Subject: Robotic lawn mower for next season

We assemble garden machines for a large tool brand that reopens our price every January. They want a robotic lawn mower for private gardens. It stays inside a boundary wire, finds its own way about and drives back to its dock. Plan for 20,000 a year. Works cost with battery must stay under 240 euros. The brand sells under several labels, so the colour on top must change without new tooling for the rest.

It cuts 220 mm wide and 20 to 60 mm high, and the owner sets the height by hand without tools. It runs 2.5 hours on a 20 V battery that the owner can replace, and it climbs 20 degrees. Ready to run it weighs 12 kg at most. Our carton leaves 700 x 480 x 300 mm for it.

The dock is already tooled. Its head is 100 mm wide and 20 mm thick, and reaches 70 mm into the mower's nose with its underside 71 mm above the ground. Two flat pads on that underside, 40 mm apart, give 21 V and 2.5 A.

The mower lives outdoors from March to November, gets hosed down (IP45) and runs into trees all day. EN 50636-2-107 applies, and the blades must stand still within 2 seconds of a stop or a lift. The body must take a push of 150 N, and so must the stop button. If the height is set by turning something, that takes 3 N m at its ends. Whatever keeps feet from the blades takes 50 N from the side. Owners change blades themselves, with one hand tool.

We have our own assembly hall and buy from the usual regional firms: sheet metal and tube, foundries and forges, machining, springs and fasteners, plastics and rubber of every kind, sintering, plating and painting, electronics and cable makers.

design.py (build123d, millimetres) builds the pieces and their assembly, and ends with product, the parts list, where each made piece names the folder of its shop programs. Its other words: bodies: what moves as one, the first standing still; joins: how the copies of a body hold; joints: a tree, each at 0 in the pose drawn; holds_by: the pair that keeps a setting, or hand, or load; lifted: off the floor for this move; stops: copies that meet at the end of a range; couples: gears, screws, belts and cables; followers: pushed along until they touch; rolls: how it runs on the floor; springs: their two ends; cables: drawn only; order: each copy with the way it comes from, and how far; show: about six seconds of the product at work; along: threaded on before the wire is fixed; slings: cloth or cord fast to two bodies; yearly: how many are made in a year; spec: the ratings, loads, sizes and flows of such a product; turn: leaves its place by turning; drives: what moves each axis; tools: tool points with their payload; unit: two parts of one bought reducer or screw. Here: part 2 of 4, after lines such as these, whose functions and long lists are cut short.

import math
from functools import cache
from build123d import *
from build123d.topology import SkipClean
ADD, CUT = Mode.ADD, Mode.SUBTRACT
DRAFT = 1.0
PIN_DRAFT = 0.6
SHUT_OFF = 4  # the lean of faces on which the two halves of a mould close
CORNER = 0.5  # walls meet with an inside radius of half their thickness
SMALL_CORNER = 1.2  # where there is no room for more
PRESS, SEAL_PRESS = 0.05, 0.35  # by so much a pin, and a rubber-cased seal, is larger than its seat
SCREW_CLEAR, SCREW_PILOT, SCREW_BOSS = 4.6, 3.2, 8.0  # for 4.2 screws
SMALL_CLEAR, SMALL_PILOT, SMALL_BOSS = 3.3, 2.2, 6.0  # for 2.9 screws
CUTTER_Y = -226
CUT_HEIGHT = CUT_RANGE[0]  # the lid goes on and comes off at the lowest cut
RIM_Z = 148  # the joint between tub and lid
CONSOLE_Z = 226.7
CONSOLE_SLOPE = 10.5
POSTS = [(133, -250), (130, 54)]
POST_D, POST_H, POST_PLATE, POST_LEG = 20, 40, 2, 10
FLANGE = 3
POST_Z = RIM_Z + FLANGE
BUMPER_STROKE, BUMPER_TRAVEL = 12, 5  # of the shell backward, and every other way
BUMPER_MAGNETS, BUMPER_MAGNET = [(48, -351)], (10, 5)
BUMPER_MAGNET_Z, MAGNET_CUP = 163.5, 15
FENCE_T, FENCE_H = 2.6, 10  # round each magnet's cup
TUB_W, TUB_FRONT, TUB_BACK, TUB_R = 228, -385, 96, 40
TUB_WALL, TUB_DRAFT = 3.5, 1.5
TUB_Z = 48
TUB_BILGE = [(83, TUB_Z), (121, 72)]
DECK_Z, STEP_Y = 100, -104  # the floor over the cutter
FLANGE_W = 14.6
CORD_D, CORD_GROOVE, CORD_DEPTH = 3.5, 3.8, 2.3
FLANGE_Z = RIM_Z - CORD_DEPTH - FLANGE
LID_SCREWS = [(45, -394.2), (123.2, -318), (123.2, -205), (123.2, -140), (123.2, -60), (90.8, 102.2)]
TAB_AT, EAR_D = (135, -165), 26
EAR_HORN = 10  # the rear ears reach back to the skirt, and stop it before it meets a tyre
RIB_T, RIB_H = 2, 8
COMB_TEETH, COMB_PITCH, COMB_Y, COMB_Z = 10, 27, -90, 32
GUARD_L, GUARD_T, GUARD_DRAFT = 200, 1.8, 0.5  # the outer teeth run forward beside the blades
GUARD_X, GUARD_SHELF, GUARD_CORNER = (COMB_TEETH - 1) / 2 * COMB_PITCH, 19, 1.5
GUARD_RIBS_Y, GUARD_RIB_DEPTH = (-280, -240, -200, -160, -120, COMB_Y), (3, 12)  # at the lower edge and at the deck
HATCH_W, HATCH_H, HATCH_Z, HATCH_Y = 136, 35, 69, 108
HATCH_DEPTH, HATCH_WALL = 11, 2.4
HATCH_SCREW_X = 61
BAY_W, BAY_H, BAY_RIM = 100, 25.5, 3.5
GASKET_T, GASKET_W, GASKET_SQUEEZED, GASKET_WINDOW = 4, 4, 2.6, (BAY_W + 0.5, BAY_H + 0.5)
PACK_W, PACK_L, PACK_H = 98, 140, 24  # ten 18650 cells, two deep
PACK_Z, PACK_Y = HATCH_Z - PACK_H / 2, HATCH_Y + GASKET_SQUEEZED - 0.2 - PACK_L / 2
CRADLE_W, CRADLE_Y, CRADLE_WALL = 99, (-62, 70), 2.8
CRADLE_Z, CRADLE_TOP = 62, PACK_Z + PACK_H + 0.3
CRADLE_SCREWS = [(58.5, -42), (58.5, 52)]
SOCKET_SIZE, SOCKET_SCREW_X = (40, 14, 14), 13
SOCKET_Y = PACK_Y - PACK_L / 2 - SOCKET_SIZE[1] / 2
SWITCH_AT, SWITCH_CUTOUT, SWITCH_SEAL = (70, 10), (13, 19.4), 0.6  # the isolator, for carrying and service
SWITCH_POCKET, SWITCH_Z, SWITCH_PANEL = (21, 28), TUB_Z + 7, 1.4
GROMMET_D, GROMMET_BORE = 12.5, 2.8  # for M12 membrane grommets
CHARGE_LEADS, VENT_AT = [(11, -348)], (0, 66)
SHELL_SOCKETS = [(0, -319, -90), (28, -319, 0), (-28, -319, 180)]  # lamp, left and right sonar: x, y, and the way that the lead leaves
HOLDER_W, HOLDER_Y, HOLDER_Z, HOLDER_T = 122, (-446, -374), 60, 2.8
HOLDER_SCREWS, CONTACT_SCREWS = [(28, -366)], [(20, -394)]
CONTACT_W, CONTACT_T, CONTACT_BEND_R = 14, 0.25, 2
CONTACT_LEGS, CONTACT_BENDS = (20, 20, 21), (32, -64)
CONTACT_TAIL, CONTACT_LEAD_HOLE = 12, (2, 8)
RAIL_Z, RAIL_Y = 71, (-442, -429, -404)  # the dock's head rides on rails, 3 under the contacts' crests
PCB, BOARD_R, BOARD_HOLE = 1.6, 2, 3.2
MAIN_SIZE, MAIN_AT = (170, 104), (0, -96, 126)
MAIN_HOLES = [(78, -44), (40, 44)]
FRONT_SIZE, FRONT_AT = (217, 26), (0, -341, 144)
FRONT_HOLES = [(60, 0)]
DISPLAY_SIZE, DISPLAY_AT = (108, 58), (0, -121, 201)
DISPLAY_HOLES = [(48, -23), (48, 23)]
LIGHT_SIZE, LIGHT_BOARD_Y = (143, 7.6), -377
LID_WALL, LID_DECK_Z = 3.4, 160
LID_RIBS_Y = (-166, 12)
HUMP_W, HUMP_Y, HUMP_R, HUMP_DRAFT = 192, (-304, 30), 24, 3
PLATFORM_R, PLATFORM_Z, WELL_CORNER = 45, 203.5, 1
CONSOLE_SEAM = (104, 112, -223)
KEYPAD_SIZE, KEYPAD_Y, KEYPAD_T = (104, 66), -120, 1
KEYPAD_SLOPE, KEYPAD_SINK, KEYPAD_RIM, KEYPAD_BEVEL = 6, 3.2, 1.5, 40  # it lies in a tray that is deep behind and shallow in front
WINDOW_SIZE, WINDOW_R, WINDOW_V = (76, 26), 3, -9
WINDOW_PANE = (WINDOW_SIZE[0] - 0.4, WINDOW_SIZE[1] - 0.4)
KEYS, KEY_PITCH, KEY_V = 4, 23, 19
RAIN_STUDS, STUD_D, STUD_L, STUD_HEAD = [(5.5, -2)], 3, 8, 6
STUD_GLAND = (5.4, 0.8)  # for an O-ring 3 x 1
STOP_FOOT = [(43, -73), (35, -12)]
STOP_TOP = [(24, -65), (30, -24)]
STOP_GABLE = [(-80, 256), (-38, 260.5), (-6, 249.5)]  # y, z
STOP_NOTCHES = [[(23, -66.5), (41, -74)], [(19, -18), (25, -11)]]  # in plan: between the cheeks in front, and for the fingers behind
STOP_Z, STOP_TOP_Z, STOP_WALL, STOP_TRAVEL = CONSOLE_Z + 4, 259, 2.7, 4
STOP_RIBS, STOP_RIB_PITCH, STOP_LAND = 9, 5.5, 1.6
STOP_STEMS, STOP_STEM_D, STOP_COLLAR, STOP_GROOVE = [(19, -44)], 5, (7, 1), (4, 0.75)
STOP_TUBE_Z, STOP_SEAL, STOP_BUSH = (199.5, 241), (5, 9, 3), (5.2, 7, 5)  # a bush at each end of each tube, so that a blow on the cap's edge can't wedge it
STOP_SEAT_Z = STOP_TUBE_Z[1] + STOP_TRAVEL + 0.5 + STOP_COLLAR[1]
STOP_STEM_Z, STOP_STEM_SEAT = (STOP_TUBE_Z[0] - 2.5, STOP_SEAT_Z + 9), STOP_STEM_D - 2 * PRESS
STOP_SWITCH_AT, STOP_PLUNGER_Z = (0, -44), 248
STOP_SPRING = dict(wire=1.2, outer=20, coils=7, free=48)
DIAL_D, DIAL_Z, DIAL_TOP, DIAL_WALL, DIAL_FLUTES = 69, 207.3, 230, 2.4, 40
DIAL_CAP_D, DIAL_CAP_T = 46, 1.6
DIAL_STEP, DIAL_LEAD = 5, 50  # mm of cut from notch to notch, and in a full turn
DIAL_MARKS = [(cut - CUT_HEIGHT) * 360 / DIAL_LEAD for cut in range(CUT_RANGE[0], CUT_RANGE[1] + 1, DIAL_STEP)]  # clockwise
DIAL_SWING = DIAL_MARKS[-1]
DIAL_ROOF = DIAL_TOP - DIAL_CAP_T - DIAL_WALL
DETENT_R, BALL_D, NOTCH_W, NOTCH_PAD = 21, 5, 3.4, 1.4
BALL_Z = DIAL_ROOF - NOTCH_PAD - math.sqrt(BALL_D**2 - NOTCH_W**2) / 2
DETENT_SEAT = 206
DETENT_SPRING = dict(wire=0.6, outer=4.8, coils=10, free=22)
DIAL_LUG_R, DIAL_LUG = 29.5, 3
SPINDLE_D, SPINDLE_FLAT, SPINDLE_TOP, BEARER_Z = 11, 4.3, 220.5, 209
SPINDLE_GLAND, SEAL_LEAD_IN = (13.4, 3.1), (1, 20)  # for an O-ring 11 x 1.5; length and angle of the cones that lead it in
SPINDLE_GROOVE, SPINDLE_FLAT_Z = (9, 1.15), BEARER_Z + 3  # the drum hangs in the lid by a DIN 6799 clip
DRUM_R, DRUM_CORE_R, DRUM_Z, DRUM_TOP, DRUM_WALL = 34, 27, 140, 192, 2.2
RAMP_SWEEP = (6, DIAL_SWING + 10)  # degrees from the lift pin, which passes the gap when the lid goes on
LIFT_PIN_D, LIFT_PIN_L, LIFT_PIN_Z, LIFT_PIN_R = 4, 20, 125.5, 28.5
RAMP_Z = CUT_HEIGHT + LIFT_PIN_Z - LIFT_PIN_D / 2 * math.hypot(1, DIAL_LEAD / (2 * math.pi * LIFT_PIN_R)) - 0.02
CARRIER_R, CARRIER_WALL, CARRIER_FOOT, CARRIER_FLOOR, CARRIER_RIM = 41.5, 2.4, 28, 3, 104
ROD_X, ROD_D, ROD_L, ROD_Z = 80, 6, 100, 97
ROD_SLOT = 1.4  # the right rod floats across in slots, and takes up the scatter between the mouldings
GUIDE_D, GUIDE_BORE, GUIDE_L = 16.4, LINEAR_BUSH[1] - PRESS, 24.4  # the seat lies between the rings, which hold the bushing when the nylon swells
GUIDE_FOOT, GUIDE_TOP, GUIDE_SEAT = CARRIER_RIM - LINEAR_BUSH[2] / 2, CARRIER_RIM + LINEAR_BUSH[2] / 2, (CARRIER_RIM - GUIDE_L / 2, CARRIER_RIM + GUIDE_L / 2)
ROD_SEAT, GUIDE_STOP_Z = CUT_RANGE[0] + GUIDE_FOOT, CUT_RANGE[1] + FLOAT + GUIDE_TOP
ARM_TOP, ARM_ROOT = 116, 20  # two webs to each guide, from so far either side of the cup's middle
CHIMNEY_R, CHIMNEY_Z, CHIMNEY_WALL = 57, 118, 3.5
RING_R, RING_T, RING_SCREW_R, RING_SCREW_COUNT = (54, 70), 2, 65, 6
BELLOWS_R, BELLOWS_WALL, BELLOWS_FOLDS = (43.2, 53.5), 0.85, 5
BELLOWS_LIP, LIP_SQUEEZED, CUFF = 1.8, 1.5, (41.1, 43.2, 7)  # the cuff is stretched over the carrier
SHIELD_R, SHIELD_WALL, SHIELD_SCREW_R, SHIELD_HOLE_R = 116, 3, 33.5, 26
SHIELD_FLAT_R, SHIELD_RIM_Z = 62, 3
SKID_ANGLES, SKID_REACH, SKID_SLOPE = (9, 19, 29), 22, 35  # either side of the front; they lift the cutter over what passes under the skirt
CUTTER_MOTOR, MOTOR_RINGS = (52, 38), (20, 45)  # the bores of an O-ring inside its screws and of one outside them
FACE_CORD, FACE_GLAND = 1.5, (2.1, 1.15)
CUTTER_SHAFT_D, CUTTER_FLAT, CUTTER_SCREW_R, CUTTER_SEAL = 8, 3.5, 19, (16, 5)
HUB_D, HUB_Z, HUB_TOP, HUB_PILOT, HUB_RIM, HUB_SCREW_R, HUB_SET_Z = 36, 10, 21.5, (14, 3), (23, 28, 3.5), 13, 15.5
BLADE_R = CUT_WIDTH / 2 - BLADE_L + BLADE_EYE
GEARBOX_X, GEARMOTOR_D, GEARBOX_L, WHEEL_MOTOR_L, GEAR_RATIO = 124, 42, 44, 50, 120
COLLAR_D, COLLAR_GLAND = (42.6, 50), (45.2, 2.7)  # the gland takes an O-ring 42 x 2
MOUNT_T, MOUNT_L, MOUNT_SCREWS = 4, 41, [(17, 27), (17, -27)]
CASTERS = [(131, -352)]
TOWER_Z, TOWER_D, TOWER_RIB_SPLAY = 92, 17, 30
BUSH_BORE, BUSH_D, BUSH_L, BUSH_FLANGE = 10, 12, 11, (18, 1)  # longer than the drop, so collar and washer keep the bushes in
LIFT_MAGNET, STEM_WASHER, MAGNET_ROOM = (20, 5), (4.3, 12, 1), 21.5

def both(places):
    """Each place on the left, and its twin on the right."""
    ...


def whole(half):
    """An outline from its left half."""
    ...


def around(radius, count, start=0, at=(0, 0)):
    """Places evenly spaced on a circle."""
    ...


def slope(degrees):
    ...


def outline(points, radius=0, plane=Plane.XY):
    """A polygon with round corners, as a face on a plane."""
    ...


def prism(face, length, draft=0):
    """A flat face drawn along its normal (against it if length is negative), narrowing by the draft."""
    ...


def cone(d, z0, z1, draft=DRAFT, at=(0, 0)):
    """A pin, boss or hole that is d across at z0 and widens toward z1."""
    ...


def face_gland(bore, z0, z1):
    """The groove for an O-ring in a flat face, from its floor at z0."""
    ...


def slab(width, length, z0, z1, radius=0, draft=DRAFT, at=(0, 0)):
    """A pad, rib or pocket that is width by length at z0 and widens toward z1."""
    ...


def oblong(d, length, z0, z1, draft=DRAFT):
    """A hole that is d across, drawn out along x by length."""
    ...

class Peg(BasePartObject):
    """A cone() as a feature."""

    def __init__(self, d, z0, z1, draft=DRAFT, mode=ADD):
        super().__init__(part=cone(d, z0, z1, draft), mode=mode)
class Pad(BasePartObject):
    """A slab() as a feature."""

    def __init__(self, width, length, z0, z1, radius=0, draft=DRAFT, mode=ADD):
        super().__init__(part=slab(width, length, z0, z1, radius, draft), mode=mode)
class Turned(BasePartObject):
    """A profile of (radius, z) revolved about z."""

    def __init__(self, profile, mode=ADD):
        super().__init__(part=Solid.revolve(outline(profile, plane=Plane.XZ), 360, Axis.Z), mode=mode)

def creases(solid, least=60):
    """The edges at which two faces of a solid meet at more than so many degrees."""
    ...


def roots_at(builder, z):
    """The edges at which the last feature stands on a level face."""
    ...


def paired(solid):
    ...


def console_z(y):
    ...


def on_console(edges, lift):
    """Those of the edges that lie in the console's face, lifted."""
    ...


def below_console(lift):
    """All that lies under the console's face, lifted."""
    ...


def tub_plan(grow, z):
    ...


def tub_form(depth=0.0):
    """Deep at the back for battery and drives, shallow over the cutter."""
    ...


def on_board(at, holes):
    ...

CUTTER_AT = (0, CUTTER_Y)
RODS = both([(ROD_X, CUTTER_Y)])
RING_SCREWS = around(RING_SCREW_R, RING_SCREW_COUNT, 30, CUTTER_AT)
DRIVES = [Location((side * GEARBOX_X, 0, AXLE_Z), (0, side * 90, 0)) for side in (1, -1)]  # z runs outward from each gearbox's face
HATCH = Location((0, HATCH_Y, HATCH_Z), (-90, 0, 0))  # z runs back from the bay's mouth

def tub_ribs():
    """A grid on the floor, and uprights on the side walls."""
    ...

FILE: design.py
def ears(z0, z1):
    """For the shell's posts, and for the dowels between tub and lid."""
    return [slab(EAR_D, EAR_D + horn, z0, z1, 5, 0, (x, y + horn / 2)) for x, y, horn in both([(*POSTS[0], 0), (*POSTS[1], EAR_HORN), (*TAB_AT, 0)])]


def side_guard():
    """The left outer tooth of the comb: a fin beside the blades, with tapered ribs outside it, under a shelf on the flange."""
    x, deck, top = GUARD_X, DECK_Z + TUB_WALL, FLANGE_Z
    low, high = GUARD_RIB_DEPTH
    middle = COMB_Y + 7 - GUARD_L / 2
    side = outline([(x, COMB_Z), (x + low, COMB_Z), (x + high, deck), (x + high + 0.5, top), (x, top)], plane=Plane.XZ.offset(-5))
    rib = prism(side, 10) & slab(40, 1.6, COMB_Z, top, draft=GUARD_DRAFT, at=(x, 0))
    guard = slab(GUARD_T, GUARD_L, COMB_Z, top, draft=GUARD_DRAFT, at=(x, middle)).fuse(*[Pos(0, y) * rib for y in GUARD_RIBS_Y])
    guard = guard.fuse(slab(GUARD_SHELF, GUARD_L + 8, top, top + FLANGE, 2, 0, (x + 5.5, middle))).solid()
    uprights = [edge for edge in creases(guard) if edge.bounding_box().size.Z > top - COMB_Z - 1 and edge.center().X > x and abs(edge.center().Y - middle) < GUARD_L / 2 - 0.5]
    roots = guard.faces().filter_by(Plane.XY).group_by(Axis.Z)[-2][0].inner_wires()[0].edges()
    return guard.fillet(GUARD_CORNER, [*uprights, *roots])


def make_tub():
    """The chassis tub: cutter chimney, drive collars, battery bay, caster towers, side guards and the finger comb."""
    deck, land, corner = DECK_Z + TUB_WALL, RIM_Z - CORD_DEPTH, CORNER * TUB_WALL
    side_reach = GEARBOX_X - TUB_W / 2 + 2.4
    back_reach = HATCH_Y - TUB_BACK + 3.6
    with BuildPart() as tub:
        add(tub_form())
        extrude(tub_plan(FLANGE_W, FLANGE_Z), FLANGE)
        fillet(tub.edges(Select.NEW).filter_by_position(Axis.Z, FLANGE_Z - 0.1, FLANGE_Z + 0.1), corner)
        with Locations(*DRIVES):
            Peg(COLLAR_D[1], 0, -side_reach - 1, PIN_DRAFT)
        fillet(tub.edges(Select.NEW), corner)
        with Locations(HATCH):
            Pad(BAY_W + 2 * BAY_RIM, BAY_H + 2 * BAY_RIM, 0, -back_reach - 1, 5, PIN_DRAFT)
        fillet(tub.edges(Select.NEW), corner)
        extrude(tub_plan(CORD_GROOVE + 1.8, land), CORD_DEPTH)
        extrude(tub_plan(CORD_GROOVE, land), CORD_DEPTH, mode=CUT)
        extrude(tub_plan(0, land), CORD_DEPTH)
        add(ears(FLANGE_Z, land))
        add(paired(side_guard()))
        with Locations(*both(POSTS)):
            Peg(10, land, RIM_Z, 0)
            Peg(5.5, FLANGE_Z, RIM_Z, PIN_DRAFT, mode=CUT)
        with Locations(*both([TAB_AT])):
            Peg(4, RIM_Z + FLANGE, land, 3)
        with Locations(*both(LID_SCREWS)):
            Peg(SCREW_BOSS, RIM_Z - 14, FLANGE_Z)
            Peg(SCREW_BOSS, land, RIM_Z, 0)
        for x, y in both(CASTERS):
            to_wall = math.degrees(math.atan2(TUB_FRONT + TUB_R - y, math.copysign(TUB_W / 2 - TUB_R, x) - x))
            with Locations(*[Pos(x, y) * Rot(0, 0, to_wall + way * TOWER_RIB_SPLAY) * Pos(16.5, 0) for way in (1, -1)]):
                Pad(21, 1.8, deck, FLANGE_Z + 1, draft=PIN_DRAFT)
            with Locations((x, y)):
                Peg(TOWER_D, TOWER_Z, FLANGE_Z, PIN_DRAFT)
                Peg(MAGNET_ROOM + 4.2, FLANGE_Z - 2.5, land, 0)
                Peg(MAGNET_ROOM, FLANGE_Z, land, 0, mode=CUT)
                Peg(BUSH_D - 2 * PRESS, TOWER_Z, TOWER_Z + BUSH_L, 0, mode=CUT)
                Peg(BUSH_D - 2 * PRESS, FLANGE_Z, FLANGE_Z - BUSH_L, 0, mode=CUT)
                Peg(BUSH_D - 1, FLANGE_Z - BUSH_L - 1, TOWER_Z + BUSH_L - 1, PIN_DRAFT, mode=CUT)
                Peg(BUSH_D - 1, FLANGE_Z - BUSH_L - 1, land, 0, mode=CUT)
        with Locations((0, COMB_Y)), GridLocations(COMB_PITCH, 0, COMB_TEETH - 2, 1):
            Pad(1.8, 18, COMB_Z, TUB_Z + 12, draft=2.5)
        fillet(creases(tub.part, 45).filter_by_position(Axis.Z, TUB_Z - 0.5, TUB_Z + 10).filter_by_position(Axis.Y, COMB_Y - 11, COMB_Y + 11).filter_by_position(Axis.X, -100, 100), GUARD_CORNER)
        for y in GUARD_RIBS_Y:  # webs from the side guards to the wall
            with Locations(*both([(GUARD_X - 6, y)])):
                Pad(12, 1.6, deck if y < STEP_Y else TUB_BILGE[1][1] - 4, FLANGE_Z, draft=GUARD_DRAFT)
        with Locations(*both(LID_SCREWS)):
            Peg(SCREW_PILOT, RIM_Z - 12, RIM_Z, PIN_DRAFT, mode=CUT)
        with Locations(*DRIVES), Locations(*both(MOUNT_SCREWS)):
            Peg(SCREW_BOSS, 0, -side_reach - 1, PIN_DRAFT)
        with Locations(HATCH), Locations(*both([(HATCH_SCREW_X, 0)])):
            Peg(SCREW_BOSS, 0, -back_reach - 1, PIN_DRAFT)
        add(tub_form(TUB_WALL), mode=CUT)
        with Locations(CUTTER_AT):
            Peg(2 * (CHIMNEY_R + CHIMNEY_WALL), CHIMNEY_Z, DECK_Z + 1)
        fillet(tub.edges(Select.NEW), corner)
        add(tub_ribs())
        with Locations(*DRIVES):
            Peg(COLLAR_D[0], -side_reach - 4, 1, PIN_DRAFT, mode=CUT)
            Peg(COLLAR_GLAND[0], -COLLAR_GLAND[1], 1, 0, mode=CUT)
            with Locations(*both(MOUNT_SCREWS)):
                Peg(SCREW_PILOT, -10.5, 1, PIN_DRAFT, mode=CUT)
        with Locations(HATCH):
            Pad(BAY_W, BAY_H, -back_reach - 4, 1, 1.5, PIN_DRAFT, mode=CUT)
            with Locations(*both([(HATCH_SCREW_X, 0)])):
                Peg(SCREW_PILOT - 0.2, 1.4 - back_reach, 1, PIN_DRAFT, mode=CUT)
        with Locations(CUTTER_AT):
            Peg(2 * CHIMNEY_R, CHIMNEY_Z, DECK_Z, mode=CUT)
        with Locations(*RODS):
            Peg(ROD_D + 5.4, ROD_Z - 2.4, DECK_Z + 1)
            Peg(ROD_D + 5.4, ROD_SEAT - 0.5, DECK_Z + 1)
            Pad(RIB_T, GUIDE_D, ROD_SEAT, DECK_Z + 1)
            Peg(ROD_D - 1, ROD_SEAT - 1.8, ROD_SEAT, 45, mode=CUT)
        add([Pos(*RODS[0]) * cone(ROD_D - PRESS, ROD_Z, ROD_SEAT, 0), Pos(*RODS[1]) * oblong(ROD_D + 0.15, ROD_SLOT, ROD_Z, ROD_SEAT, 0)], mode=CUT)
        bosses = [(RING_SCREWS, CHIMNEY_Z + LIP_SQUEEZED, DECK_Z, SMALL_BOSS, SMALL_PILOT),
                  (on_board(MAIN_AT, MAIN_HOLES[:1]), MAIN_AT[2], DECK_Z, SMALL_BOSS - 0.4, SMALL_PILOT),
                  (on_board(FRONT_AT, FRONT_HOLES), FRONT_AT[2], DECK_Z, SMALL_BOSS - 0.4, SMALL_PILOT),
                  (both(CRADLE_SCREWS), CRADLE_Z, TUB_Z, SMALL_BOSS, SMALL_PILOT)]
        for places, top, floor, boss, pilot in bosses:
            with Locations(*places):
                Peg(boss, top, floor + 1, PIN_DRAFT)
                Peg(pilot - 0.1, top - 10, top, PIN_DRAFT, mode=CUT)
                if top - floor > 20:
                    Peg(pilot + 0.8, top - 12.5, floor, PIN_DRAFT, mode=CUT)
        with Locations(*both(HOLDER_SCREWS)):
            Peg(SCREW_BOSS, DECK_Z + 14, DECK_Z + 1)
            Peg(SCREW_PILOT, DECK_Z + 12, DECK_Z, PIN_DRAFT, mode=CUT)
        with Locations(*both([(30, PACK_Y - 8)])):
            Pad(1.8, PACK_L - 20, PACK_Z, TUB_Z + 1)
        with Locations(*both(CHARGE_LEADS)):
            Peg(GROMMET_D, DECK_Z, deck, 0, mode=CUT)
        with Locations(SWITCH_AT):
            Pad(*(side + 5 for side in SWITCH_POCKET), SWITCH_Z + SWITCH_PANEL, TUB_Z + 1, 3.5)
            Pad(*SWITCH_POCKET, SWITCH_Z, TUB_Z, 1, mode=CUT)
            Pad(*SWITCH_CUTOUT, SWITCH_Z, SWITCH_Z + SWITCH_PANEL, draft=0, mode=CUT)
    return tub.part


KEYPAD = Location((0, KEYPAD_Y, console_z(KEYPAD_Y) - KEYPAD_SINK), (KEYPAD_SLOPE, 0, 0))  # z is square to the keys


def keypad_z(y):
    return KEYPAD.position.Z + (y - KEYPAD_Y) * slope(KEYPAD_SLOPE)


@cache
def lid_form(depth=0.0):
    """A low deck, and on it the hump that carries the console."""
    foot = RIM_Z - 1 if depth else RIM_Z
    inner, outer = CORNER * LID_WALL + depth, (CORNER + 1) * LID_WALL - depth
    deck = prism(tub_plan(-0.4 - depth, foot), LID_DECK_Z - depth - foot, 3)
    deck = deck.fillet(outer, deck.edges().group_by(Axis.Z)[-1])
    hump = prism(outline(whole([(HUMP_W / 2 - depth, HUMP_Y[0] + depth), (HUMP_W / 2 - depth, HUMP_Y[1] - depth)]), HUMP_R - depth, Plane.XY.offset(RIM_Z + 5)), 85, HUMP_DRAFT)
    hump = (hump & below_console(-depth)).solid()
    hump = hump.fillet(outer, creases(hump).filter_by_position(Axis.Z, LID_DECK_Z, CONSOLE_Z + 1))
    well = cone(2 * (PLATFORM_R + 1 + depth), PLATFORM_Z - depth, CONSOLE_Z, 8, CUTTER_AT)
    hump = hump.cut(well.fillet(WELL_CORNER + depth, well.edges().group_by(Axis.Z)[0])).solid()
    if depth == LID_WALL:
        hump = hump.fillet(WELL_CORNER, on_console(creases(hump, 5), -depth).filter_by_position(Axis.Y, CUTTER_Y, LID_RIBS_Y[0]))
    rim = KEYPAD_RIM + depth * slope((90 - KEYPAD_BEVEL) / 2)
    if depth == LID_WALL:  # the tray's root is rounded underneath, and runs out at its shallow front
        rim -= 2 * slope(KEYPAD_BEVEL)
        hump = hump.cut(KEYPAD * slab(*(side + 2 * rim for side in KEYPAD_SIZE), -depth - 2, 9, 8 + rim, KEYPAD_BEVEL)).solid()
        hump = hump.fillet(outer, on_console(creases(hump, 20), -depth).filter_by_position(Axis.Y, LID_RIBS_Y[0], 0))
        hump = hump.fuse(KEYPAD * slab(*(side + 2 * rim + 7 for side in KEYPAD_SIZE), -depth, -depth - 3, draft=0))
    else:
        hump = hump.cut(KEYPAD * slab(*(side + 2 * rim for side in KEYPAD_SIZE), -depth, 9, 8 + rim, KEYPAD_BEVEL))
    platform = cone(2 * (PLATFORM_R - depth), PLATFORM_Z - depth, PLATFORM_Z - 20, 4, CUTTER_AT)
    if depth:
        platform = platform.fillet(outer, platform.edges().group_by(Axis.Z)[-1])
    else:
        mound = (cone(2 * PLATFORM_R + 8, CONSOLE_Z, PLATFORM_Z - 20, 0, CUTTER_AT) & below_console(0)).solid()
        mound = mound.fuse(cone(2 * (PLATFORM_R - 10 * slope(4)), PLATFORM_Z + 10, PLATFORM_Z - 19, 4, CUTTER_AT)).solid()
        platform = mound.fillet(inner, mound.faces().filter_by(GeomType.PLANE).sort_by(Axis.Z)[1].inner_wires()[0].edges()).split(Plane.XY.offset(PLATFORM_Z), Keep.BOTTOM)
    form = deck.fuse(hump, platform).solid()
    return form.fillet(inner, creases(form).filter_by_position(Axis.Z, LID_DECK_Z - depth - 0.1, LID_DECK_Z - depth + 0.1))


DETENT_AT = (0, CUTTER_Y + DETENT_R)

def make_lid():
    """The chassis lid, whose top is the console: keypad, dial platform, stop button guides."""
    lug_angle = DIAL_SWING / 2 + 2 * math.degrees(math.asin(DIAL_LUG / 2 / (DIAL_LUG_R - 2)))
    under = CONSOLE_Z - LID_WALL
    with BuildPart() as lid:
        add(lid_form())
        extrude(tub_plan(FLANGE_W, RIM_Z), FLANGE)
        fillet(lid.edges(Select.NEW).filter_by_position(Axis.Z, POST_Z - 0.1, POST_Z + 0.1), CORNER * LID_WALL)
        add(ears(RIM_Z, POST_Z))
        with Locations(*both(POSTS)):  # cups that lead the buffers' feet onto their holes
            Peg(POST_D + 5.4, POST_Z + 3, POST_Z - 1)
            Peg(POST_D + 0.4, POST_Z, POST_Z + 3, 20, mode=CUT)
        add(lid_form(LID_WALL), mode=CUT)
        add([slab(HUMP_W, RIB_T, console_z(y) - LID_WALL - RIB_H, CONSOLE_Z, draft=PIN_DRAFT, at=(0, y)) & lid_form(1) for y in LID_RIBS_Y])
        for places, d in ((LID_SCREWS, SCREW_CLEAR), (POSTS, 5.5), (CASTERS, MAGNET_ROOM)):
            with Locations(*both(places)):
                Peg(d, RIM_Z, POST_Z, 0, mode=CUT)
        for place, dowel_hole in zip(both([TAB_AT]), (cone(4.6, RIM_Z, POST_Z, 0), oblong(4.6, ROD_SLOT, RIM_Z, POST_Z, 0))):
            add(Pos(*place) * dowel_hole, mode=CUT)
        with Locations(KEYPAD):
            Pad(KEYPAD_SIZE[0] + 0.6, KEYPAD_SIZE[1] + 0.6, -KEYPAD_T, 1, 8, KEYPAD_SLOPE + 2, mode=CUT)
        seam = Location((0, CONSOLE_SEAM[2], console_z(CONSOLE_SEAM[2])), (CONSOLE_SLOPE, 0, 0))
        add(seam * slab(*CONSOLE_SEAM[:2], -0.6, 0.1, 16, CONSOLE_SLOPE + 2).cut(slab(CONSOLE_SEAM[0] - 2.6, CONSOLE_SEAM[1] - 2.6, 0.1, -0.6, 14.7, CONSOLE_SLOPE + 2)), mode=CUT)
        with Locations((0, KEYPAD_Y + WINDOW_V)):
            Pad(WINDOW_SIZE[0] - 8, WINDOW_SIZE[1] - 7, DISPLAY_AT[2], CONSOLE_Z, 2, mode=CUT)
        with Locations((0, KEYPAD_Y + KEY_V + 6)):
            Pad(14, 3, DISPLAY_AT[2], CONSOLE_Z, 1, mode=CUT)
        for x, y in on_board(DISPLAY_AT, DISPLAY_HOLES):
            with Locations((x, y)):
                Peg(SMALL_BOSS - 0.4, DISPLAY_AT[2] + PCB, keypad_z(y) - 1.9, PIN_DRAFT)
                Peg(SMALL_PILOT - 0.1, keypad_z(y) - LID_WALL, DISPLAY_AT[2] + PCB, PIN_DRAFT, mode=CUT)
        with Locations(CUTTER_AT):
            Peg(SPINDLE_D + 6, BEARER_Z, PLATFORM_Z - 1)
            fillet(roots_at(lid, PLATFORM_Z), CORNER * LID_WALL)
            Peg(SPINDLE_D + 4.6, DRUM_TOP + 0.3, PLATFORM_Z - 1)
            fillet(roots_at(lid, PLATFORM_Z - LID_WALL), SMALL_CORNER)
            Peg(SPINDLE_D, DRUM_TOP + 1.3, DRUM_TOP, 45, mode=CUT)
            Peg(SPINDLE_D + 0.25, BEARER_Z, DRUM_TOP, PIN_DRAFT, mode=CUT)
            Peg(SPINDLE_GLAND[0], BEARER_Z - SPINDLE_GLAND[1], BEARER_Z, 0, mode=CUT)
            Peg(SPINDLE_GLAND[0], BEARER_Z - SEAL_LEAD_IN[0], BEARER_Z, SEAL_LEAD_IN[1], mode=CUT)
            with Locations(*[Rot(0, 0, side * lug_angle - 90 - DIAL_SWING / 2) * Pos(DIAL_LUG_R, 0) for side in (1, -1)]):
                Pad(4, DIAL_LUG, DIAL_Z + 5, PLATFORM_Z - 1, draft=PIN_DRAFT)
            web = outline([(DIAL_LUG_R + u, z) for u, z in ((-1.2, PLATFORM_Z - 1), (1.2, PLATFORM_Z - 1), (1, DIAL_Z + 5), (-1, DIAL_Z + 5))], plane=Plane.XZ)
            add(Rot(0, 0, lug_angle - 90 - DIAL_SWING / 2) * Solid.revolve(web, 360 - 2 * lug_angle, Axis.Z))
        with Locations(DETENT_AT):
            Peg(BALL_D + 3.6, BALL_Z + 0.6, PLATFORM_Z - 1, PIN_DRAFT)
            Peg(BALL_D, DETENT_SEAT, BALL_Z + 1, PIN_DRAFT, mode=CUT)
            Peg(3, PLATFORM_Z, DETENT_SEAT, mode=CUT)
        with Locations(*RODS):
            Peg(ROD_D + 5.4, GUIDE_STOP_Z, console_z(CUTTER_Y) - 1.6)
            fillet(on_console(lid.edges(Select.LAST), -LID_WALL), SMALL_CORNER)
            Peg(ROD_D, GUIDE_STOP_Z + 1.4, GUIDE_STOP_Z, 45, mode=CUT)
        rod_top = ROD_Z + ROD_L + 0.3
        add([Pos(*RODS[0]) * cone(ROD_D + 0.15, rod_top, GUIDE_STOP_Z, 0), Pos(*RODS[1]) * oblong(ROD_D + 0.15, ROD_SLOT, rod_top, GUIDE_STOP_Z, 0)], mode=CUT)
        fence, drawn_out, top = MAGNET_CUP + 2 * BUMPER_TRAVEL, BUMPER_STROKE - BUMPER_TRAVEL, LID_DECK_Z + FENCE_H
        with Locations(*[Location((x, y + drawn_out / 2, 0), (0, 0, 90)) for x, y in both(BUMPER_MAGNETS)]):  # the fences end the travel of the shell's nose; a slot drains each
            add(oblong(fence + 2 * FENCE_T + 0.2, drawn_out, top, LID_DECK_Z - 1))
            fillet(roots_at(lid, LID_DECK_Z), CORNER * FENCE_T)
            with Locations(*both([((fence + drawn_out) / 2 + FENCE_T + 2, 0)])):
                Pad(6, 1.8, top - 2, LID_DECK_Z - 1)
            with PolarLocations(fence / 2 + FENCE_T + 2, 2, 90):
                Pad(6, 1.8, top - 2, LID_DECK_Z - 1)
            pen = oblong(fence - 2 * (BUMPER_MAGNET_Z - LID_DECK_Z) * slope(DRAFT) + 0.05, drawn_out, LID_DECK_Z, top)
            add(pen.fillet(CORNER * FENCE_T, pen.edges().group_by(Axis.Z)[0]), mode=CUT)
            with Locations((-drawn_out / 2, 0)), PolarLocations(fence / 2 + 1, 1, 135):
                Pad(6, 3, LID_DECK_Z, top, mode=CUT)
        (tube_foot, tube_top), (_, seat, seat_l) = STOP_TUBE_Z, STOP_BUSH
        with Locations(*both(STOP_STEMS)):
            Peg(STOP_SEAL[1] + 3.2, tube_top, under + 1, PIN_DRAFT)
            fillet(roots_at(lid, CONSOLE_Z), SMALL_CORNER)
            Peg(seat + 3.8, tube_foot, under + 1, PIN_DRAFT)
            fillet(roots_at(lid, under), SMALL_CORNER)
            Peg(STOP_STEM_D + 0.4, tube_top - STOP_SEAL[2] - seat_l, tube_foot, mode=CUT)
            Peg(seat - 2 * PRESS, tube_foot, tube_foot + seat_l, 0, mode=CUT)
            Peg(seat - 2 * PRESS, tube_top - STOP_SEAL[2] - seat_l, tube_top, 0, mode=CUT)
            Peg(STOP_SEAL[1] - SEAL_PRESS, tube_top - STOP_SEAL[2], tube_top, 0, mode=CUT)
        with Locations(*both(RAIN_STUDS)):
            Peg(STUD_GLAND[0], CONSOLE_Z - STUD_GLAND[1], CONSOLE_Z, 0, mode=CUT)
        for places, d in (([STOP_SWITCH_AT], 12.2), (both(RAIN_STUDS), STUD_D - 0.15)):
            with Locations(*places):
                Peg(d, under, CONSOLE_Z, 0, mode=CUT)
        for places, d in (([socket[:2] for socket in SHELL_SOCKETS], 12.2), ([VENT_AT], 6)):
            with Locations(*places):
                Peg(d, LID_DECK_Z - LID_WALL, LID_DECK_Z, 0, mode=CUT)
    return lid.part


def make_seal_cord():
    path = tub_plan(CORD_GROOVE / 2, RIM_Z - CORD_DEPTH / 2).outer_wire()
    with BuildPart() as cord:
        with BuildSketch(Plane((TUB_W / 2 + CORD_GROOVE / 2, 0, RIM_Z - CORD_DEPTH / 2), x_dir=(1, 0, 0), z_dir=(0, 1, 0))):
            Circle(CORD_D / 2)
        sweep(path=path)
    return cord.part


def make_hatch():
    """The battery hatch: a frame with two sunk panels and a lip. Its y points down."""
    with BuildPart() as hatch:
        Pad(HATCH_W - 0.4, HATCH_H - 0.4, HATCH_DEPTH, GASKET_SQUEEZED, 2)
        with Locations(*both([(HATCH_W / 4 - 0.4, 3)])):
            Pad(HATCH_W / 2 - 4.6, HATCH_H - 11, GASKET_SQUEEZED + HATCH_WALL, HATCH_DEPTH, 1.5, 3, mode=CUT)
        with Locations((0, -HATCH_H / 2 + 4.4)):
            Pad(HATCH_W - 5.6, 3.6, GASKET_SQUEEZED + HATCH_WALL, HATCH_DEPTH, 1.5, 3, mode=CUT)
        fillet(hatch.edges().filter_by_position(Axis.Z, GASKET_SQUEEZED + 1, HATCH_DEPTH - 4).group_by(Axis.Z)[0], CORNER * HATCH_WALL)
        with Locations(*both([(HATCH_SCREW_X, 0)])):
            Peg(SCREW_BOSS, 0, GASKET_SQUEEZED, 0)
            Peg(SCREW_CLEAR, 0, GASKET_SQUEEZED + HATCH_WALL, mode=CUT)
    return hatch.part


def make_hatch_gasket():
    with BuildPart() as gasket:
        with BuildSketch():
            RectangleRounded(*(side + 2 * GASKET_W for side in GASKET_WINDOW), 1.5 + GASKET_W)
            RectangleRounded(*GASKET_WINDOW, 1.5, mode=CUT)
        extrude(amount=GASKET_T)
    return gasket.part


def cradle_room():
    """The pack's room, open at the back."""
    room = slab(CRADLE_W, CRADLE_Y[1] - CRADLE_Y[0] + 10 - 2 * CRADLE_WALL, CRADLE_TOP, CRADLE_Z, at=(0, sum(CRADLE_Y) / 2 + 5))
    return room.fillet(CORNER * CRADLE_WALL, room.edges() - room.edges().group_by(Axis.Z)[0] - room.faces().sort_by(Axis.Y)[-1].edges())


CRADLE_MOUTH = Plane((0, CRADLE_Y[1], CRADLE_Z), z_dir=(0, -1, -slope(SHUT_OFF)))  # z looks into the cradle


def make_cradle():
    """The hood that holds the battery down, carries its socket, and props the back of the main board."""
    length, middle, roof = CRADLE_Y[1] - CRADLE_Y[0], sum(CRADLE_Y) / 2, CRADLE_TOP + CRADLE_WALL
    with BuildPart() as cradle:
        with Locations((0, middle)):
            Pad(CRADLE_W + 2 * CRADLE_WALL, length, roof, CRADLE_Z)
        fillet(cradle.edges() - cradle.edges().group_by(Axis.Z)[0] - cradle.faces().sort_by(Axis.Y)[-1].edges(), (CORNER + 1) * CRADLE_WALL)
        split(bisect_by=CRADLE_MOUTH)
        with Locations(*[(x - math.copysign(1.5, x), y) for x, y in both(CRADLE_SCREWS)]):
            Pad(13, 12, CRADLE_Z, CRADLE_Z + CRADLE_WALL, 2, 0)
        add(cradle_room(), mode=CUT)
        with Locations(*both(CRADLE_SCREWS)):
            Peg(SMALL_CLEAR, CRADLE_Z, CRADLE_Z + CRADLE_WALL, 0, mode=CUT)
        with Locations(*on_board(MAIN_AT, MAIN_HOLES[1:])):
            Peg(SMALL_BOSS + 0.6, MAIN_AT[2], roof - 1, 2)
            Peg(SMALL_PILOT, MAIN_AT[2] - 9.5, MAIN_AT[2], PIN_DRAFT, mode=CUT)
            Peg(3.6, MAIN_AT[2] - 11.5, CRADLE_TOP, 2, mode=CUT)
        with Locations(*both([(SOCKET_SCREW_X, SOCKET_Y)])):
            Peg(SMALL_CLEAR, CRADLE_TOP, roof, 0, mode=CUT)
        with Locations((0, SOCKET_Y - 15)):
            Pad(22, 10, CRADLE_TOP, roof, 3, 0, mode=CUT)
    return cradle.part


def holder_room():
    """The pocket, open in front, and a notch in its back for the leads."""
    pocket = slab(HOLDER_W - 2 * HOLDER_T, HOLDER_Y[1] - HOLDER_Y[0] + 4 - HOLDER_T, HOLDER_Z + HOLDER_T, DECK_Z, at=(0, (sum(HOLDER_Y) - 4 - HOLDER_T) / 2))
    pocket = pocket.fillet(CORNER * HOLDER_T, pocket.edges() - pocket.edges().group_by(Axis.Z)[-1] - pocket.faces().sort_by(Axis.Y)[0].edges())
    return pocket.fuse(slab(14, 12, DECK_Z - 12, DECK_Z, draft=SHUT_OFF, at=(0, HOLDER_Y[1])))


HOLDER_MOUTH = Plane((0, HOLDER_Y[0] - 0.7, DECK_Z), z_dir=(0, 1, slope(SHUT_OFF)))  # z looks into the pocket


def make_contact_holder():
    """The pocket behind the nose slot that takes the dock's head; its drained floor carries the two charging contacts, between rails that keep the head from crushing them."""
    floor, under = HOLDER_Z + HOLDER_T, DECK_Z - HOLDER_T
    with BuildPart() as holder:
        with Locations((0, sum(HOLDER_Y) / 2)):
            Pad(HOLDER_W, HOLDER_Y[1] - HOLDER_Y[0], HOLDER_Z, DECK_Z)
        fillet(holder.edges() - holder.edges().group_by(Axis.Z)[-1] - holder.faces().sort_by(Axis.Y)[0].edges(), (CORNER + 1) * HOLDER_T)
        split(bisect_by=HOLDER_MOUTH)
        with Locations(*both(HOLDER_SCREWS)):
            Pad(28, 18, under, DECK_Z, 3, 0)
            Peg(SCREW_CLEAR, under, DECK_Z, 0, mode=CUT)
        add(holder_room(), mode=CUT)
        with Locations((0, HOLDER_Y[1] - 10)), GridLocations(48, 0, 3, 1):
            Peg(6, HOLDER_Z, floor, 0, mode=CUT)
        with Locations(*both(CONTACT_SCREWS)):
            Peg(SMALL_BOSS, floor - 11.5, HOLDER_Z + 1)
            Peg(SMALL_PILOT, floor - 9.8, floor, PIN_DRAFT, mode=CUT)
            with Locations(*both([(CONTACT_W / 2 + 1, 0)])):
                Pad(1.6, 12, floor + 1.5, floor - 1, draft=0)
        rail = [(RAIL_Y[0], floor - 1), (RAIL_Y[0], floor), (RAIL_Y[1], RAIL_Z), (RAIL_Y[2], RAIL_Z), (RAIL_Y[2] + 1, floor - 1)]
        with Locations(*[(x + u, 0) for x, _ in both(CONTACT_SCREWS) for u in (-CONTACT_W / 2 - 3, CONTACT_W / 2 + 3)]):
            add(Solid.make_loft([Wire.make_polygon([(way * (1 + (RAIL_Z - z) * slope(DRAFT)), y, z) for y, z in rail]) for way in (1, -1)], ruled=True))
        fillet(holder.edges(Select.NEW).filter_by(Axis.Y).filter_by(lambda edge: edge.length > 20).group_by(Axis.Z)[0], 1)
    return holder.part


def make_charging_contact():
    """A bow that the dock's head presses down; its tip presses on the holder's floor and slides there. x runs forward from its screw."""
    points, way = [Vector(-CONTACT_TAIL, 0)], Vector(1, 0)
    with BuildPart() as contact:
        with BuildSketch(Plane.XZ):
            with BuildLine():
                for leg, bend in zip(CONTACT_LEGS, (*CONTACT_BENDS, 0)):
                    points.append(Line(points[-1], points[-1] + way * leg) @ 1)
                    if bend:
                        points.append(JernArc(points[-1], way, CONTACT_BEND_R + CONTACT_T / 2, bend) @ 1)
                        way = way.rotate(Axis.Z, bend)
            trace(line_width=CONTACT_T)
        extrude(amount=CONTACT_W / 2, both=True)
        Peg(SMALL_CLEAR, -1, 1, 0, mode=CUT)
        with Locations((-CONTACT_LEAD_HOLE[1], 0)):
            Peg(CONTACT_LEAD_HOLE[0], -1, 1, 0, mode=CUT)
    return contact.part


# ---- Console
def stop_form(depth=0.0):
    """A gabled block with a notch in front and one behind."""
    foot, top = STOP_Z + STOP_LAND, STOP_GABLE[1][1] + 1
    sections = []
    for z in (foot, top):
        t = (z - foot) / (STOP_TOP_Z - foot)
        half = [(a[0] + (b[0] - a[0]) * t - 1.15 * depth, a[1] + (b[1] - a[1]) * t + way * depth) for a, b, way in zip(STOP_FOOT, STOP_TOP, (1.1, -1.1))]
        sections.append(outline(whole(half), 2 if depth else 3.6, Plane.XY.offset(z)).outer_wire())
    gable = [(y, z - 0.9 * depth) for y, z in STOP_GABLE]
    above = prism(outline([*gable, (gable[-1][0], top + 1), (gable[0][0], top + 1)], plane=Plane.YZ.offset(-50)), 100)
    notches = [prism(outline(whole([(inner[0] + depth / 3, inner[1] + way * depth), (outer[0] + depth / 3, outer[1] + way * depth), (outer[0] + depth / 3, outer[1] - way * 4)]),
                             plane=Plane.XY.offset(foot - 1)), top - foot + 2, -DRAFT) for (inner, outer), way in zip(STOP_NOTCHES, (1, -1))]
    block = Solid.make_loft(sections, ruled=True).cut(above).solid()
    if depth:
        block = block.split(Plane.XY.offset(STOP_TOP_Z - depth), Keep.BOTTOM).solid()
        block = block.fillet(CORNER * depth, [edge for edge in creases(block, 30) if edge.bounding_box().min.Z > foot + 10])
    else:
        block = block.chamfer(1.2, None, [edge for edge in block.edges() if edge.bounding_box().min.Z > foot + 10])
    return block.cut(*notches)


def make_stop_button():
    """The red cap, ribbed between its cheeks, on two stems."""
    foot, roof, front = STOP_Z + STOP_LAND, STOP_TOP_Z - STOP_WALL, STOP_NOTCHES[0][0][1]
    with BuildPart() as button:
        add(stop_form())
        with Locations((0, front)), GridLocations(STOP_RIB_PITCH, 0, STOP_RIBS, 1):
            add(Solid.make_loft([outline(whole([(w, -reach), (w, 2)]), plane=Plane.XY.offset(z)).outer_wire() for w, reach, z in ((1.5, 4, foot), (1.1, 0.2, roof - 0.5))], ruled=True))
        add(stop_form(STOP_WALL), mode=CUT)
        extrude(button.faces().sort_by(Axis.Z)[0], STOP_LAND)
        with Locations(*both(STOP_STEMS)):
            Peg(STOP_STEM_D + 4.4, STOP_SEAT_Z, roof + 0.5, PIN_DRAFT)
            Peg(STOP_STEM_SEAT, STOP_STEM_Z[1] + 0.5, STOP_SEAT_Z, 0, mode=CUT)
        with Locations(STOP_SWITCH_AT):
            Pad(8, 1.6, STOP_PLUNGER_Z, roof + 0.5)
            Pad(1.6, 8, STOP_PLUNGER_Z, roof + 0.5)
            with PolarLocations(STOP_SPRING["outer"] / 2 - STOP_SPRING["wire"] - 1.7, 4, 45):
                Pad(2.6, 1.4, roof - 3, roof + 0.5)
    return button.part


def stop_stem_blank():
    r, collar, (foot, top) = STOP_STEM_D / 2, STOP_COLLAR[0] / 2, STOP_STEM_Z
    under = STOP_SEAT_Z - STOP_COLLAR[1]
    return [(0, foot), (r - 0.5, foot), (r, foot + 0.8), (r, under), (collar, under), (collar, STOP_SEAT_Z), (r, STOP_SEAT_Z), (r, top - 0.6), (r - 0.4, top), (0, top)]


def make_stop_stem():
    """Knurled into the cap above its collar; the clip in its groove holds the cap down against the spring."""
    with BuildPart() as stem:
        Turned(stop_stem_blank())
        add(clip_groove(*STOP_GROOVE, STOP_TUBE_Z[0] - STOP_GROOVE[1]), mode=CUT)
    return stem.part


def spindle(play=0.0):
    """The drum's tapered spindle, SPINDLE_D at the lid's bearer, with a flat for the dial."""
    tip = SPINDLE_D + play - 2 * (SPINDLE_TOP - BEARER_Z) * slope(PIN_DRAFT)
    return cone(tip, SPINDLE_TOP, DRUM_TOP, PIN_DRAFT).cut(slab(20, 10, SPINDLE_FLAT_Z + 4 * play, SPINDLE_TOP, draft=PIN_DRAFT, at=(0, SPINDLE_FLAT + play / 2 + 5)))


def make_dial():
    """The fluted height dial, with nine notches under its roof."""
    with BuildPart() as dial:
        Peg(DIAL_D - 0.8, DIAL_TOP, DIAL_Z)
        fillet(dial.edges().group_by(Axis.Z)[-1], 1.5)
        with PolarLocations(DIAL_D / 2 + 0.9, DIAL_FLUTES):
            Peg(3, DIAL_Z + 1.5, DIAL_TOP, 1.5, mode=CUT)
        Peg(DIAL_D - 1.4 - 2 * DIAL_WALL, DIAL_ROOF, DIAL_Z, mode=CUT)
        Peg(SPINDLE_D + 4.6, BEARER_Z + SPINDLE_GROOVE[1] + 0.4, DIAL_ROOF + 0.5)
        fillet(dial.edges().filter_by(GeomType.CIRCLE).filter_by_position(Axis.Z, DIAL_ROOF - 0.1, DIAL_ROOF + 0.1), CORNER * DIAL_WALL)
        Peg(DIAL_CAP_D + 0.3, DIAL_TOP - DIAL_CAP_T, DIAL_TOP, 0, mode=CUT)
        Turned([(DETENT_R + u, z) for u, z in ((-2, DIAL_ROOF - NOTCH_PAD), (2, DIAL_ROOF - NOTCH_PAD), (2.4, DIAL_ROOF), (-2.4, DIAL_ROOF))])
        notch = outline([(-NOTCH_W / 2, 0), (NOTCH_W / 2, 0), (0, NOTCH_PAD - 0.15)], plane=Plane.YZ.offset(DETENT_R - 3))
        with Locations(*[Location((0, 0, DIAL_ROOF - NOTCH_PAD), (0, 0, 90 + angle)) for angle in DIAL_MARKS]):
            add(prism(notch, 6), mode=CUT)
        add(spindle(0.12), mode=CUT)
        Peg(SCREW_CLEAR, SPINDLE_TOP, SPINDLE_TOP + 3, 0, mode=CUT)
        Peg(10, SPINDLE_TOP + 2.5, DIAL_TOP, mode=CUT)
        with Locations((0, -DIAL_LUG_R - 0.8)):
            Pad(DIAL_LUG, 5.6, DIAL_Z + 0.5, DIAL_ROOF + 0.5, draft=PIN_DRAFT)
    return dial.part


def make_dial_cap():
    """The disc that hides the dial's screw, with the pointer sunk in it."""
    with BuildPart() as cap:
        Peg(DIAL_CAP_D, 0, DIAL_CAP_T, 0)
        extrude(outline([(0, -20), (7, -8), (-7, -8)], 1, Plane.XY.offset(DIAL_CAP_T)), -0.4, mode=CUT)
    return cap.part


def make_scale_ring():
    """The ring round the dial, with a tick for each 5 mm of cut."""
    inner, top = DIAL_D / 2 - 1, DIAL_Z - 0.3
    with BuildPart() as scale_ring:
        Turned([(inner - 0.1, PLATFORM_Z), (PLATFORM_R - 0.6, PLATFORM_Z), (PLATFORM_R - 0.63, top - 2), (PLATFORM_R - 4, top), (inner, top)])
        with Locations(*[Rot(0, 0, -90 - angle) * Pos(inner + 4.6, 0) for angle in DIAL_MARKS]):
            Pad(4.4, 2, top - 0.5, top, draft=3, mode=CUT)
    return scale_ring.part


def make_display_window():
    with BuildPart() as window:
        with BuildSketch():
            RectangleRounded(*WINDOW_PANE, WINDOW_R)
        extrude(amount=KEYPAD_T)
    return window.part


def rain_stud_blank():
    r, head = STUD_D / 2, STUD_HEAD / 2
    return [(0, -STUD_L), (r - 0.3, -STUD_L), (r, 0.6 - STUD_L), (r, 0), (head, 0), (head, 1), (head - 1, 1.6), (0, 1.6)]


def make_rain_stud():
    """A stainless electrode, knurled and pressed through the console; its lead is soldered below."""
    with BuildPart() as stud:
        Turned(rain_stud_blank())
    return stud.part


def coil(outer, wire, length):
    with BuildPart() as spring:
        Peg(outer, 0, length, 0)
        Peg(outer - 2 * wire, 0, length, 0, mode=CUT)
    return spring.part


STOP_SPRING_L = STOP_TOP_Z - STOP_WALL - CONSOLE_Z
DETENT_SPRING_L = BALL_Z - DETENT_SEAT - math.sqrt(BALL_D**2 - (DETENT_SPRING["outer"] - 2 * DETENT_SPRING["wire"]) ** 2) / 2


def make_stop_spring():
    return coil(STOP_SPRING["outer"], STOP_SPRING["wire"], STOP_SPRING_L)


def make_detent_spring():
    return coil(DETENT_SPRING["outer"], DETENT_SPRING["wire"], DETENT_SPRING_L)


# ---- Boards
def bare_board(size, holes):
    with BuildPart() as board:
        with BuildSketch():
            RectangleRounded(*size, BOARD_R)
            for place in both(holes):
                with Locations(place):
                    Circle(BOARD_HOLE / 2, mode=CUT)
        extrude(amount=PCB)
    return board.part


def make_main_board():
    return bare_board(MAIN_SIZE, MAIN_HOLES)


def make_boundary_board():
    return bare_board(FRONT_SIZE, FRONT_HOLES)


def make_display_board():
    return bare_board(DISPLAY_SIZE, DISPLAY_HOLES)


def make_light_board():
    return bare_board(LIGHT_SIZE, [])


# ---- Height unit: the dial turns the drum, whose ramp lifts the carrier by its pin; the carrier is free to rise off the ramp
def ramp_form(depth=0.0):
    """The drum's wide foot, whose top is the helical ramp; it rises anticlockwise from +y."""
    middle, swing = sum(RAMP_SWEEP) / 2, (RAMP_SWEEP[1] - RAMP_SWEEP[0]) / 2 - math.degrees(depth / DRUM_CORE_R)
    sections = []
    for k in range(25):
        angle = swing * (k / 12 - 1)
        top, foot = RAMP_Z - 1.05 * depth + (middle + angle) * DIAL_LEAD / 360, DRUM_Z - 8 - depth
        outer = lambda z: DRUM_R - depth - (z - DRUM_Z) * slope(PIN_DRAFT)
        corners = [(DRUM_CORE_R - 6 - depth, foot), (outer(foot), foot), (outer(top), top), (DRUM_CORE_R - 6 - depth, top)]
        lean = [math.copysign(1, -angle) * (z - foot) * slope(DRAFT) * (abs(angle) / swing) ** 2 for _, z in corners]
        sections.append(Rot(0, 0, 90 + middle + angle) * Wire.make_polygon([(r, y, z) for (r, z), y in zip(corners, lean)]))
    return Solid.make_loft(sections)


def make_height_drum():
    corner = CORNER * DRUM_WALL
    core_room, ramp_room = cone(2 * (DRUM_CORE_R - DRUM_WALL) - 1, DRUM_TOP - DRUM_WALL, DRUM_Z - 4, PIN_DRAFT), ramp_form(DRUM_WALL)
    core_room = core_room.fillet(corner, core_room.edges().group_by(Axis.Z)[-1])
    ramp_room = ramp_room.fillet(corner, [edge for edge in ramp_room.edges() if (edge @ 0.5).Z > DRUM_Z - 8 and math.hypot((edge @ 0.5).X, (edge @ 0.5).Y) > DRUM_CORE_R - 3])
    with BuildPart() as drum:
        with Locations(Rot(0, 0, 250)):
            Peg(2 * DRUM_CORE_R - 1, DRUM_TOP, DRUM_Z - 4, PIN_DRAFT)
        fillet(drum.edges().group_by(Axis.Z)[-1], corner + DRUM_WALL)
        add(ramp_form())
        split(bisect_by=Plane.XY.offset(DRUM_Z))
        roots = creases(drum.part).filter_by(lambda edge: (edge @ 0.5).Z > DRUM_Z + 1 and math.hypot((edge @ 0.5).X, (edge @ 0.5).Y) < DRUM_CORE_R + 1)
        fillet(roots.sort_by(SortBy.LENGTH)[-1], corner)
        lead_in = outline([(-1, RAMP_Z - 0.8), (6, RAMP_Z + 3), (-1, RAMP_Z + 3)], plane=Plane.YZ.offset(DRUM_CORE_R + 0.6))
        add(Rot(0, 0, 90 + RAMP_SWEEP[0]) * prism(lead_in, DRUM_R - DRUM_CORE_R), mode=CUT)
        add(spindle() & cone(SPINDLE_D - 1, SPINDLE_TOP, DRUM_TOP, SEAL_LEAD_IN[1]))
        fillet(drum.edges().filter_by_position(Axis.Z, DRUM_TOP - 0.1, DRUM_TOP + 0.1).sort_by(SortBy.RADIUS)[0], corner)
        add(clip_groove(*SPINDLE_GROOVE, BEARER_Z), mode=CUT)
        length, run = SEAL_LEAD_IN[0], SEAL_LEAD_IN[0] * slope(SEAL_LEAD_IN[1])
        Turned([(SPINDLE_D / 2 - run, BEARER_Z), (SPINDLE_D / 2 + run, BEARER_Z), (SPINDLE_D / 2 + run, BEARER_Z - 2 * length)], mode=CUT)
        add(core_room.fuse(ramp_room), mode=CUT)
        Peg(SPINDLE_D - 5, BEARER_Z - 2.5, DRUM_TOP - DRUM_WALL, mode=CUT)
        Peg(SCREW_PILOT, SPINDLE_TOP - 11.8, SPINDLE_TOP, PIN_DRAFT, mode=CUT)
    return drum.part


SHIELD_SCREWS = around(SHIELD_SCREW_R, 4, 45)
CUTTER_SCREWS = around(CUTTER_SCREW_R, 4)
CARRIER_SEAT = CARRIER_FOOT + CARRIER_FLOOR
CUTTER_TIP = HUB_Z - CARRIER_SEAT


def make_motor_carrier():
    """The cup for the cutter motor, with two boxed arms to the seats of its ball bushings, and the post for the lift pin."""
    plate, inner = CARRIER_RIM + FLANGE, CARRIER_R - CARRIER_WALL
    post_y, post_top = LIFT_PIN_R + LIFT_PIN_L - 4, LIFT_PIN_Z + LIFT_PIN_D / 2 + 2
    arms = whole([(CARRIER_R - 6, -ARM_ROOT), (ROD_X, 1 - GUIDE_D / 2), (ROD_X, GUIDE_D / 2 - 1), (CARRIER_R - 6, ARM_ROOT)])
    box = prism(outline(arms, plane=Plane.XY.offset(plate - 1)), ARM_TOP - plate + 1, DRAFT)
    hollow = prism(Face(outline(arms, plane=Plane.XY.offset(ARM_TOP)).outer_wire().offset_2d(-RIB_T - 0.2, Kind.INTERSECTION)), plate - ARM_TOP, DRAFT)
    corner = CORNER * CARRIER_WALL
    pockets = hollow.cut(cone(2 * CARRIER_R + 1.6, ARM_TOP, plate - 1), *[cone(GUIDE_D + 0.4, GUIDE_SEAT[1], CARRIER_RIM, at=at) for at in both([(ROD_X, 0)])]).solids()
    pockets = [pocket.fillet(corner, [edge for edge in creases(pocket) if edge.center().Z < ARM_TOP - 1]) for pocket in pockets]
    with BuildPart() as carrier:
        Peg(2 * CARRIER_R, CARRIER_FOOT, CARRIER_RIM, PIN_DRAFT)
        with BuildSketch(Plane.XY.offset(CARRIER_RIM)):
            Circle(CARRIER_R + 4)
            offset(outline(arms), 0.6, kind=Kind.INTERSECTION, mode=ADD)
            with Locations((0, post_y)):
                RectangleRounded(16, 12, 2)
        extrude(amount=FLANGE, taper=DRAFT)
        fillet(carrier.faces().filter_by(Plane.XY).group_by(Axis.Z)[1][0].inner_wires()[0].edges(), corner)
        add(box.cut(*pockets))
        with Locations(*both([(ROD_X, 0)])):
            for end in GUIDE_SEAT:
                Peg(GUIDE_D, end, CARRIER_RIM)
            Peg(GUIDE_BORE, *GUIDE_SEAT, 0, mode=CUT)
            Peg(GUIDE_BORE - 1, GUIDE_SEAT[0] + 1, GUIDE_SEAT[0], 45, mode=CUT)
        with Locations((0, post_y)):
            Pad(9, 8, post_top, plate - 1, 1, PIN_DRAFT)
            Pad(4.4, 3.6, LIFT_PIN_Z - 5, CARRIER_RIM - corner, 0.8, PIN_DRAFT, mode=CUT)
        Peg(2 * inner, CARRIER_SEAT, ARM_TOP, PIN_DRAFT, mode=CUT)
        fillet(carrier.edges().filter_by_position(Axis.Z, CARRIER_SEAT - 0.1, CARRIER_SEAT + 0.1), corner)
        Peg(CUTTER_SEAL[0] + 4.6, CARRIER_FOOT - CUTTER_SEAL[1], CARRIER_FOOT + 1)
        fillet(carrier.edges(Select.NEW), corner)
        Peg(CUTTER_SEAL[0], CARRIER_FOOT, CARRIER_SEAT, 0, mode=CUT)
        Peg(CUTTER_SEAL[0] - SEAL_PRESS, CARRIER_FOOT - CUTTER_SEAL[1], CARRIER_FOOT, 0, mode=CUT)
        with Locations(*SHIELD_SCREWS):
            Peg(SMALL_BOSS, CARRIER_FOOT + 11.5, CARRIER_SEAT - 1)
            Peg(SMALL_PILOT + 0.1, CARRIER_FOOT + 9.5, CARRIER_FOOT, PIN_DRAFT, mode=CUT)
        add([face_gland(bore, CARRIER_SEAT - FACE_GLAND[1], CARRIER_SEAT) for bore in MOTOR_RINGS], mode=CUT)
        with Locations(*CUTTER_SCREWS):
            Peg(4.5, CARRIER_FOOT, CARRIER_SEAT, 0, mode=CUT)
        with Locations(Location((0, LIFT_PIN_R, LIFT_PIN_Z), (-90, 0, 0))):
            Peg(LIFT_PIN_D - PRESS, LIFT_PIN_L - 9, LIFT_PIN_L + 1, 0, mode=CUT)
    return carrier.part


BELLOWS_FOOT = CUT_HEIGHT + CARRIER_FOOT - LIP_SQUEEZED


def bellows_profile():
    """The outer face from foot to top, and the inner face from top to foot."""
    bore, rim, top, foot = SHIELD_SCREW_R + 4, CHIMNEY_R + CHIMNEY_WALL, CHIMNEY_Z + BELLOWS_LIP, BELLOWS_FOOT + BELLOWS_LIP
    cuff_in, cuff_out, cuff_top = CUFF[0], CUFF[1], BELLOWS_FOOT + CUFF[2]
    low, high = cuff_top + 1.5, CHIMNEY_Z - 2
    rise, run = (high - low) / (2 * BELLOWS_FOLDS - 1), BELLOWS_R[1] - BELLOWS_R[0]
    folds = [(BELLOWS_R[k % 2], low + rise * k) for k in range(2 * BELLOWS_FOLDS)]
    outer = [(r + BELLOWS_WALL * math.hypot(rise, run) / rise, z) for r, z in folds]
    return ([(cuff_out, BELLOWS_FOOT), (cuff_out, cuff_top - 1), *outer, (outer[-1][0], CHIMNEY_Z), (rim, CHIMNEY_Z), (rim, top)],
            [(folds[-1][0], top), *reversed(folds), (cuff_in, cuff_top - 1), (cuff_in, foot), (bore, foot), (bore, BELLOWS_FOOT)])

def make_bellows():
    """The boot between carrier and chimney, at the lowest cut."""
    outside, inside = bellows_profile()
    with BuildPart() as bellows:
        Turned(outside + inside)
    return bellows.part


def make_clamp_ring():
    with BuildPart() as clamp:
        with BuildSketch():
            Circle(RING_R[1])
            Circle(RING_R[0], mode=CUT)
            with PolarLocations(RING_SCREW_R, RING_SCREW_COUNT, 30):
                Circle(SMALL_CLEAR / 2, mode=CUT)
        extrude(amount=RING_T)
    return clamp.part


def under_skids():
    """The wedge of room under the shield's skids."""
    reach, half = SKID_REACH + 3, SKID_ANGLES[-1] + 3
    wedge = outline([(SHIELD_R, SHIELD_RIM_Z), (SHIELD_R + reach, SHIELD_RIM_Z), (SHIELD_R + reach, SHIELD_RIM_Z + reach * slope(SKID_SLOPE))], plane=Plane.XZ)
    return Rot(0, 0, -90 - half) * Solid.revolve(wedge, 2 * half, Axis.Z)


def make_blade_shield():
    """The dome over the disc, with skids in front; it rises with the carrier, and clamps the bellows' foot to it."""
    top, wall, land, rim = CARRIER_FOOT - LIP_SQUEEZED, SHIELD_WALL, SHIELD_SCREW_R + 3.6, SHIELD_RIM_Z
    tip, skid_top = SHIELD_R + SKID_REACH, rim + SKID_REACH * slope(SKID_SLOPE) + 1.6
    skid = [(SHIELD_R - 1, rim + 0.5), (tip, rim + 0.5), (tip - 0.4, skid_top), (SHIELD_R - 28, skid_top), (SHIELD_R - 28, skid_top - 1), (SHIELD_R - 4.6, 13.6), (SHIELD_R - 1.4, 10.4)]
    with BuildPart() as shield:
        Turned([(SHIELD_HOLE_R, CARRIER_FOOT), (land, CARRIER_FOOT), (land, top), (SHIELD_FLAT_R, top), (SHIELD_R - 4, 15), (SHIELD_R - 0.15, 11), (SHIELD_R, rim), (SHIELD_R - wall, rim),
                (SHIELD_R - wall - 0.4, 9.8), (SHIELD_R - 5.4, 12.2), (SHIELD_FLAT_R - 0.4, top - wall), (SHIELD_HOLE_R + 0.1, top - wall)])
        with Locations(*[Rot(0, 0, way * angle - 90) for angle in SKID_ANGLES for way in (1, -1)]):
            add(Solid.make_loft([Wire.make_polygon([(r, way * (1.1 + (skid_top - z) * slope(DRAFT)), z) for r, z in skid]) for way in (1, -1)], ruled=True))
        add(under_skids(), mode=CUT)
        with Locations(*SHIELD_SCREWS):
            Peg(SMALL_CLEAR, CARRIER_FOOT, top - wall, mode=CUT)
    return shield.part


HUB_SCREWS = around(HUB_SCREW_R, 3, 60)
BLADES = around(BLADE_R, 3)
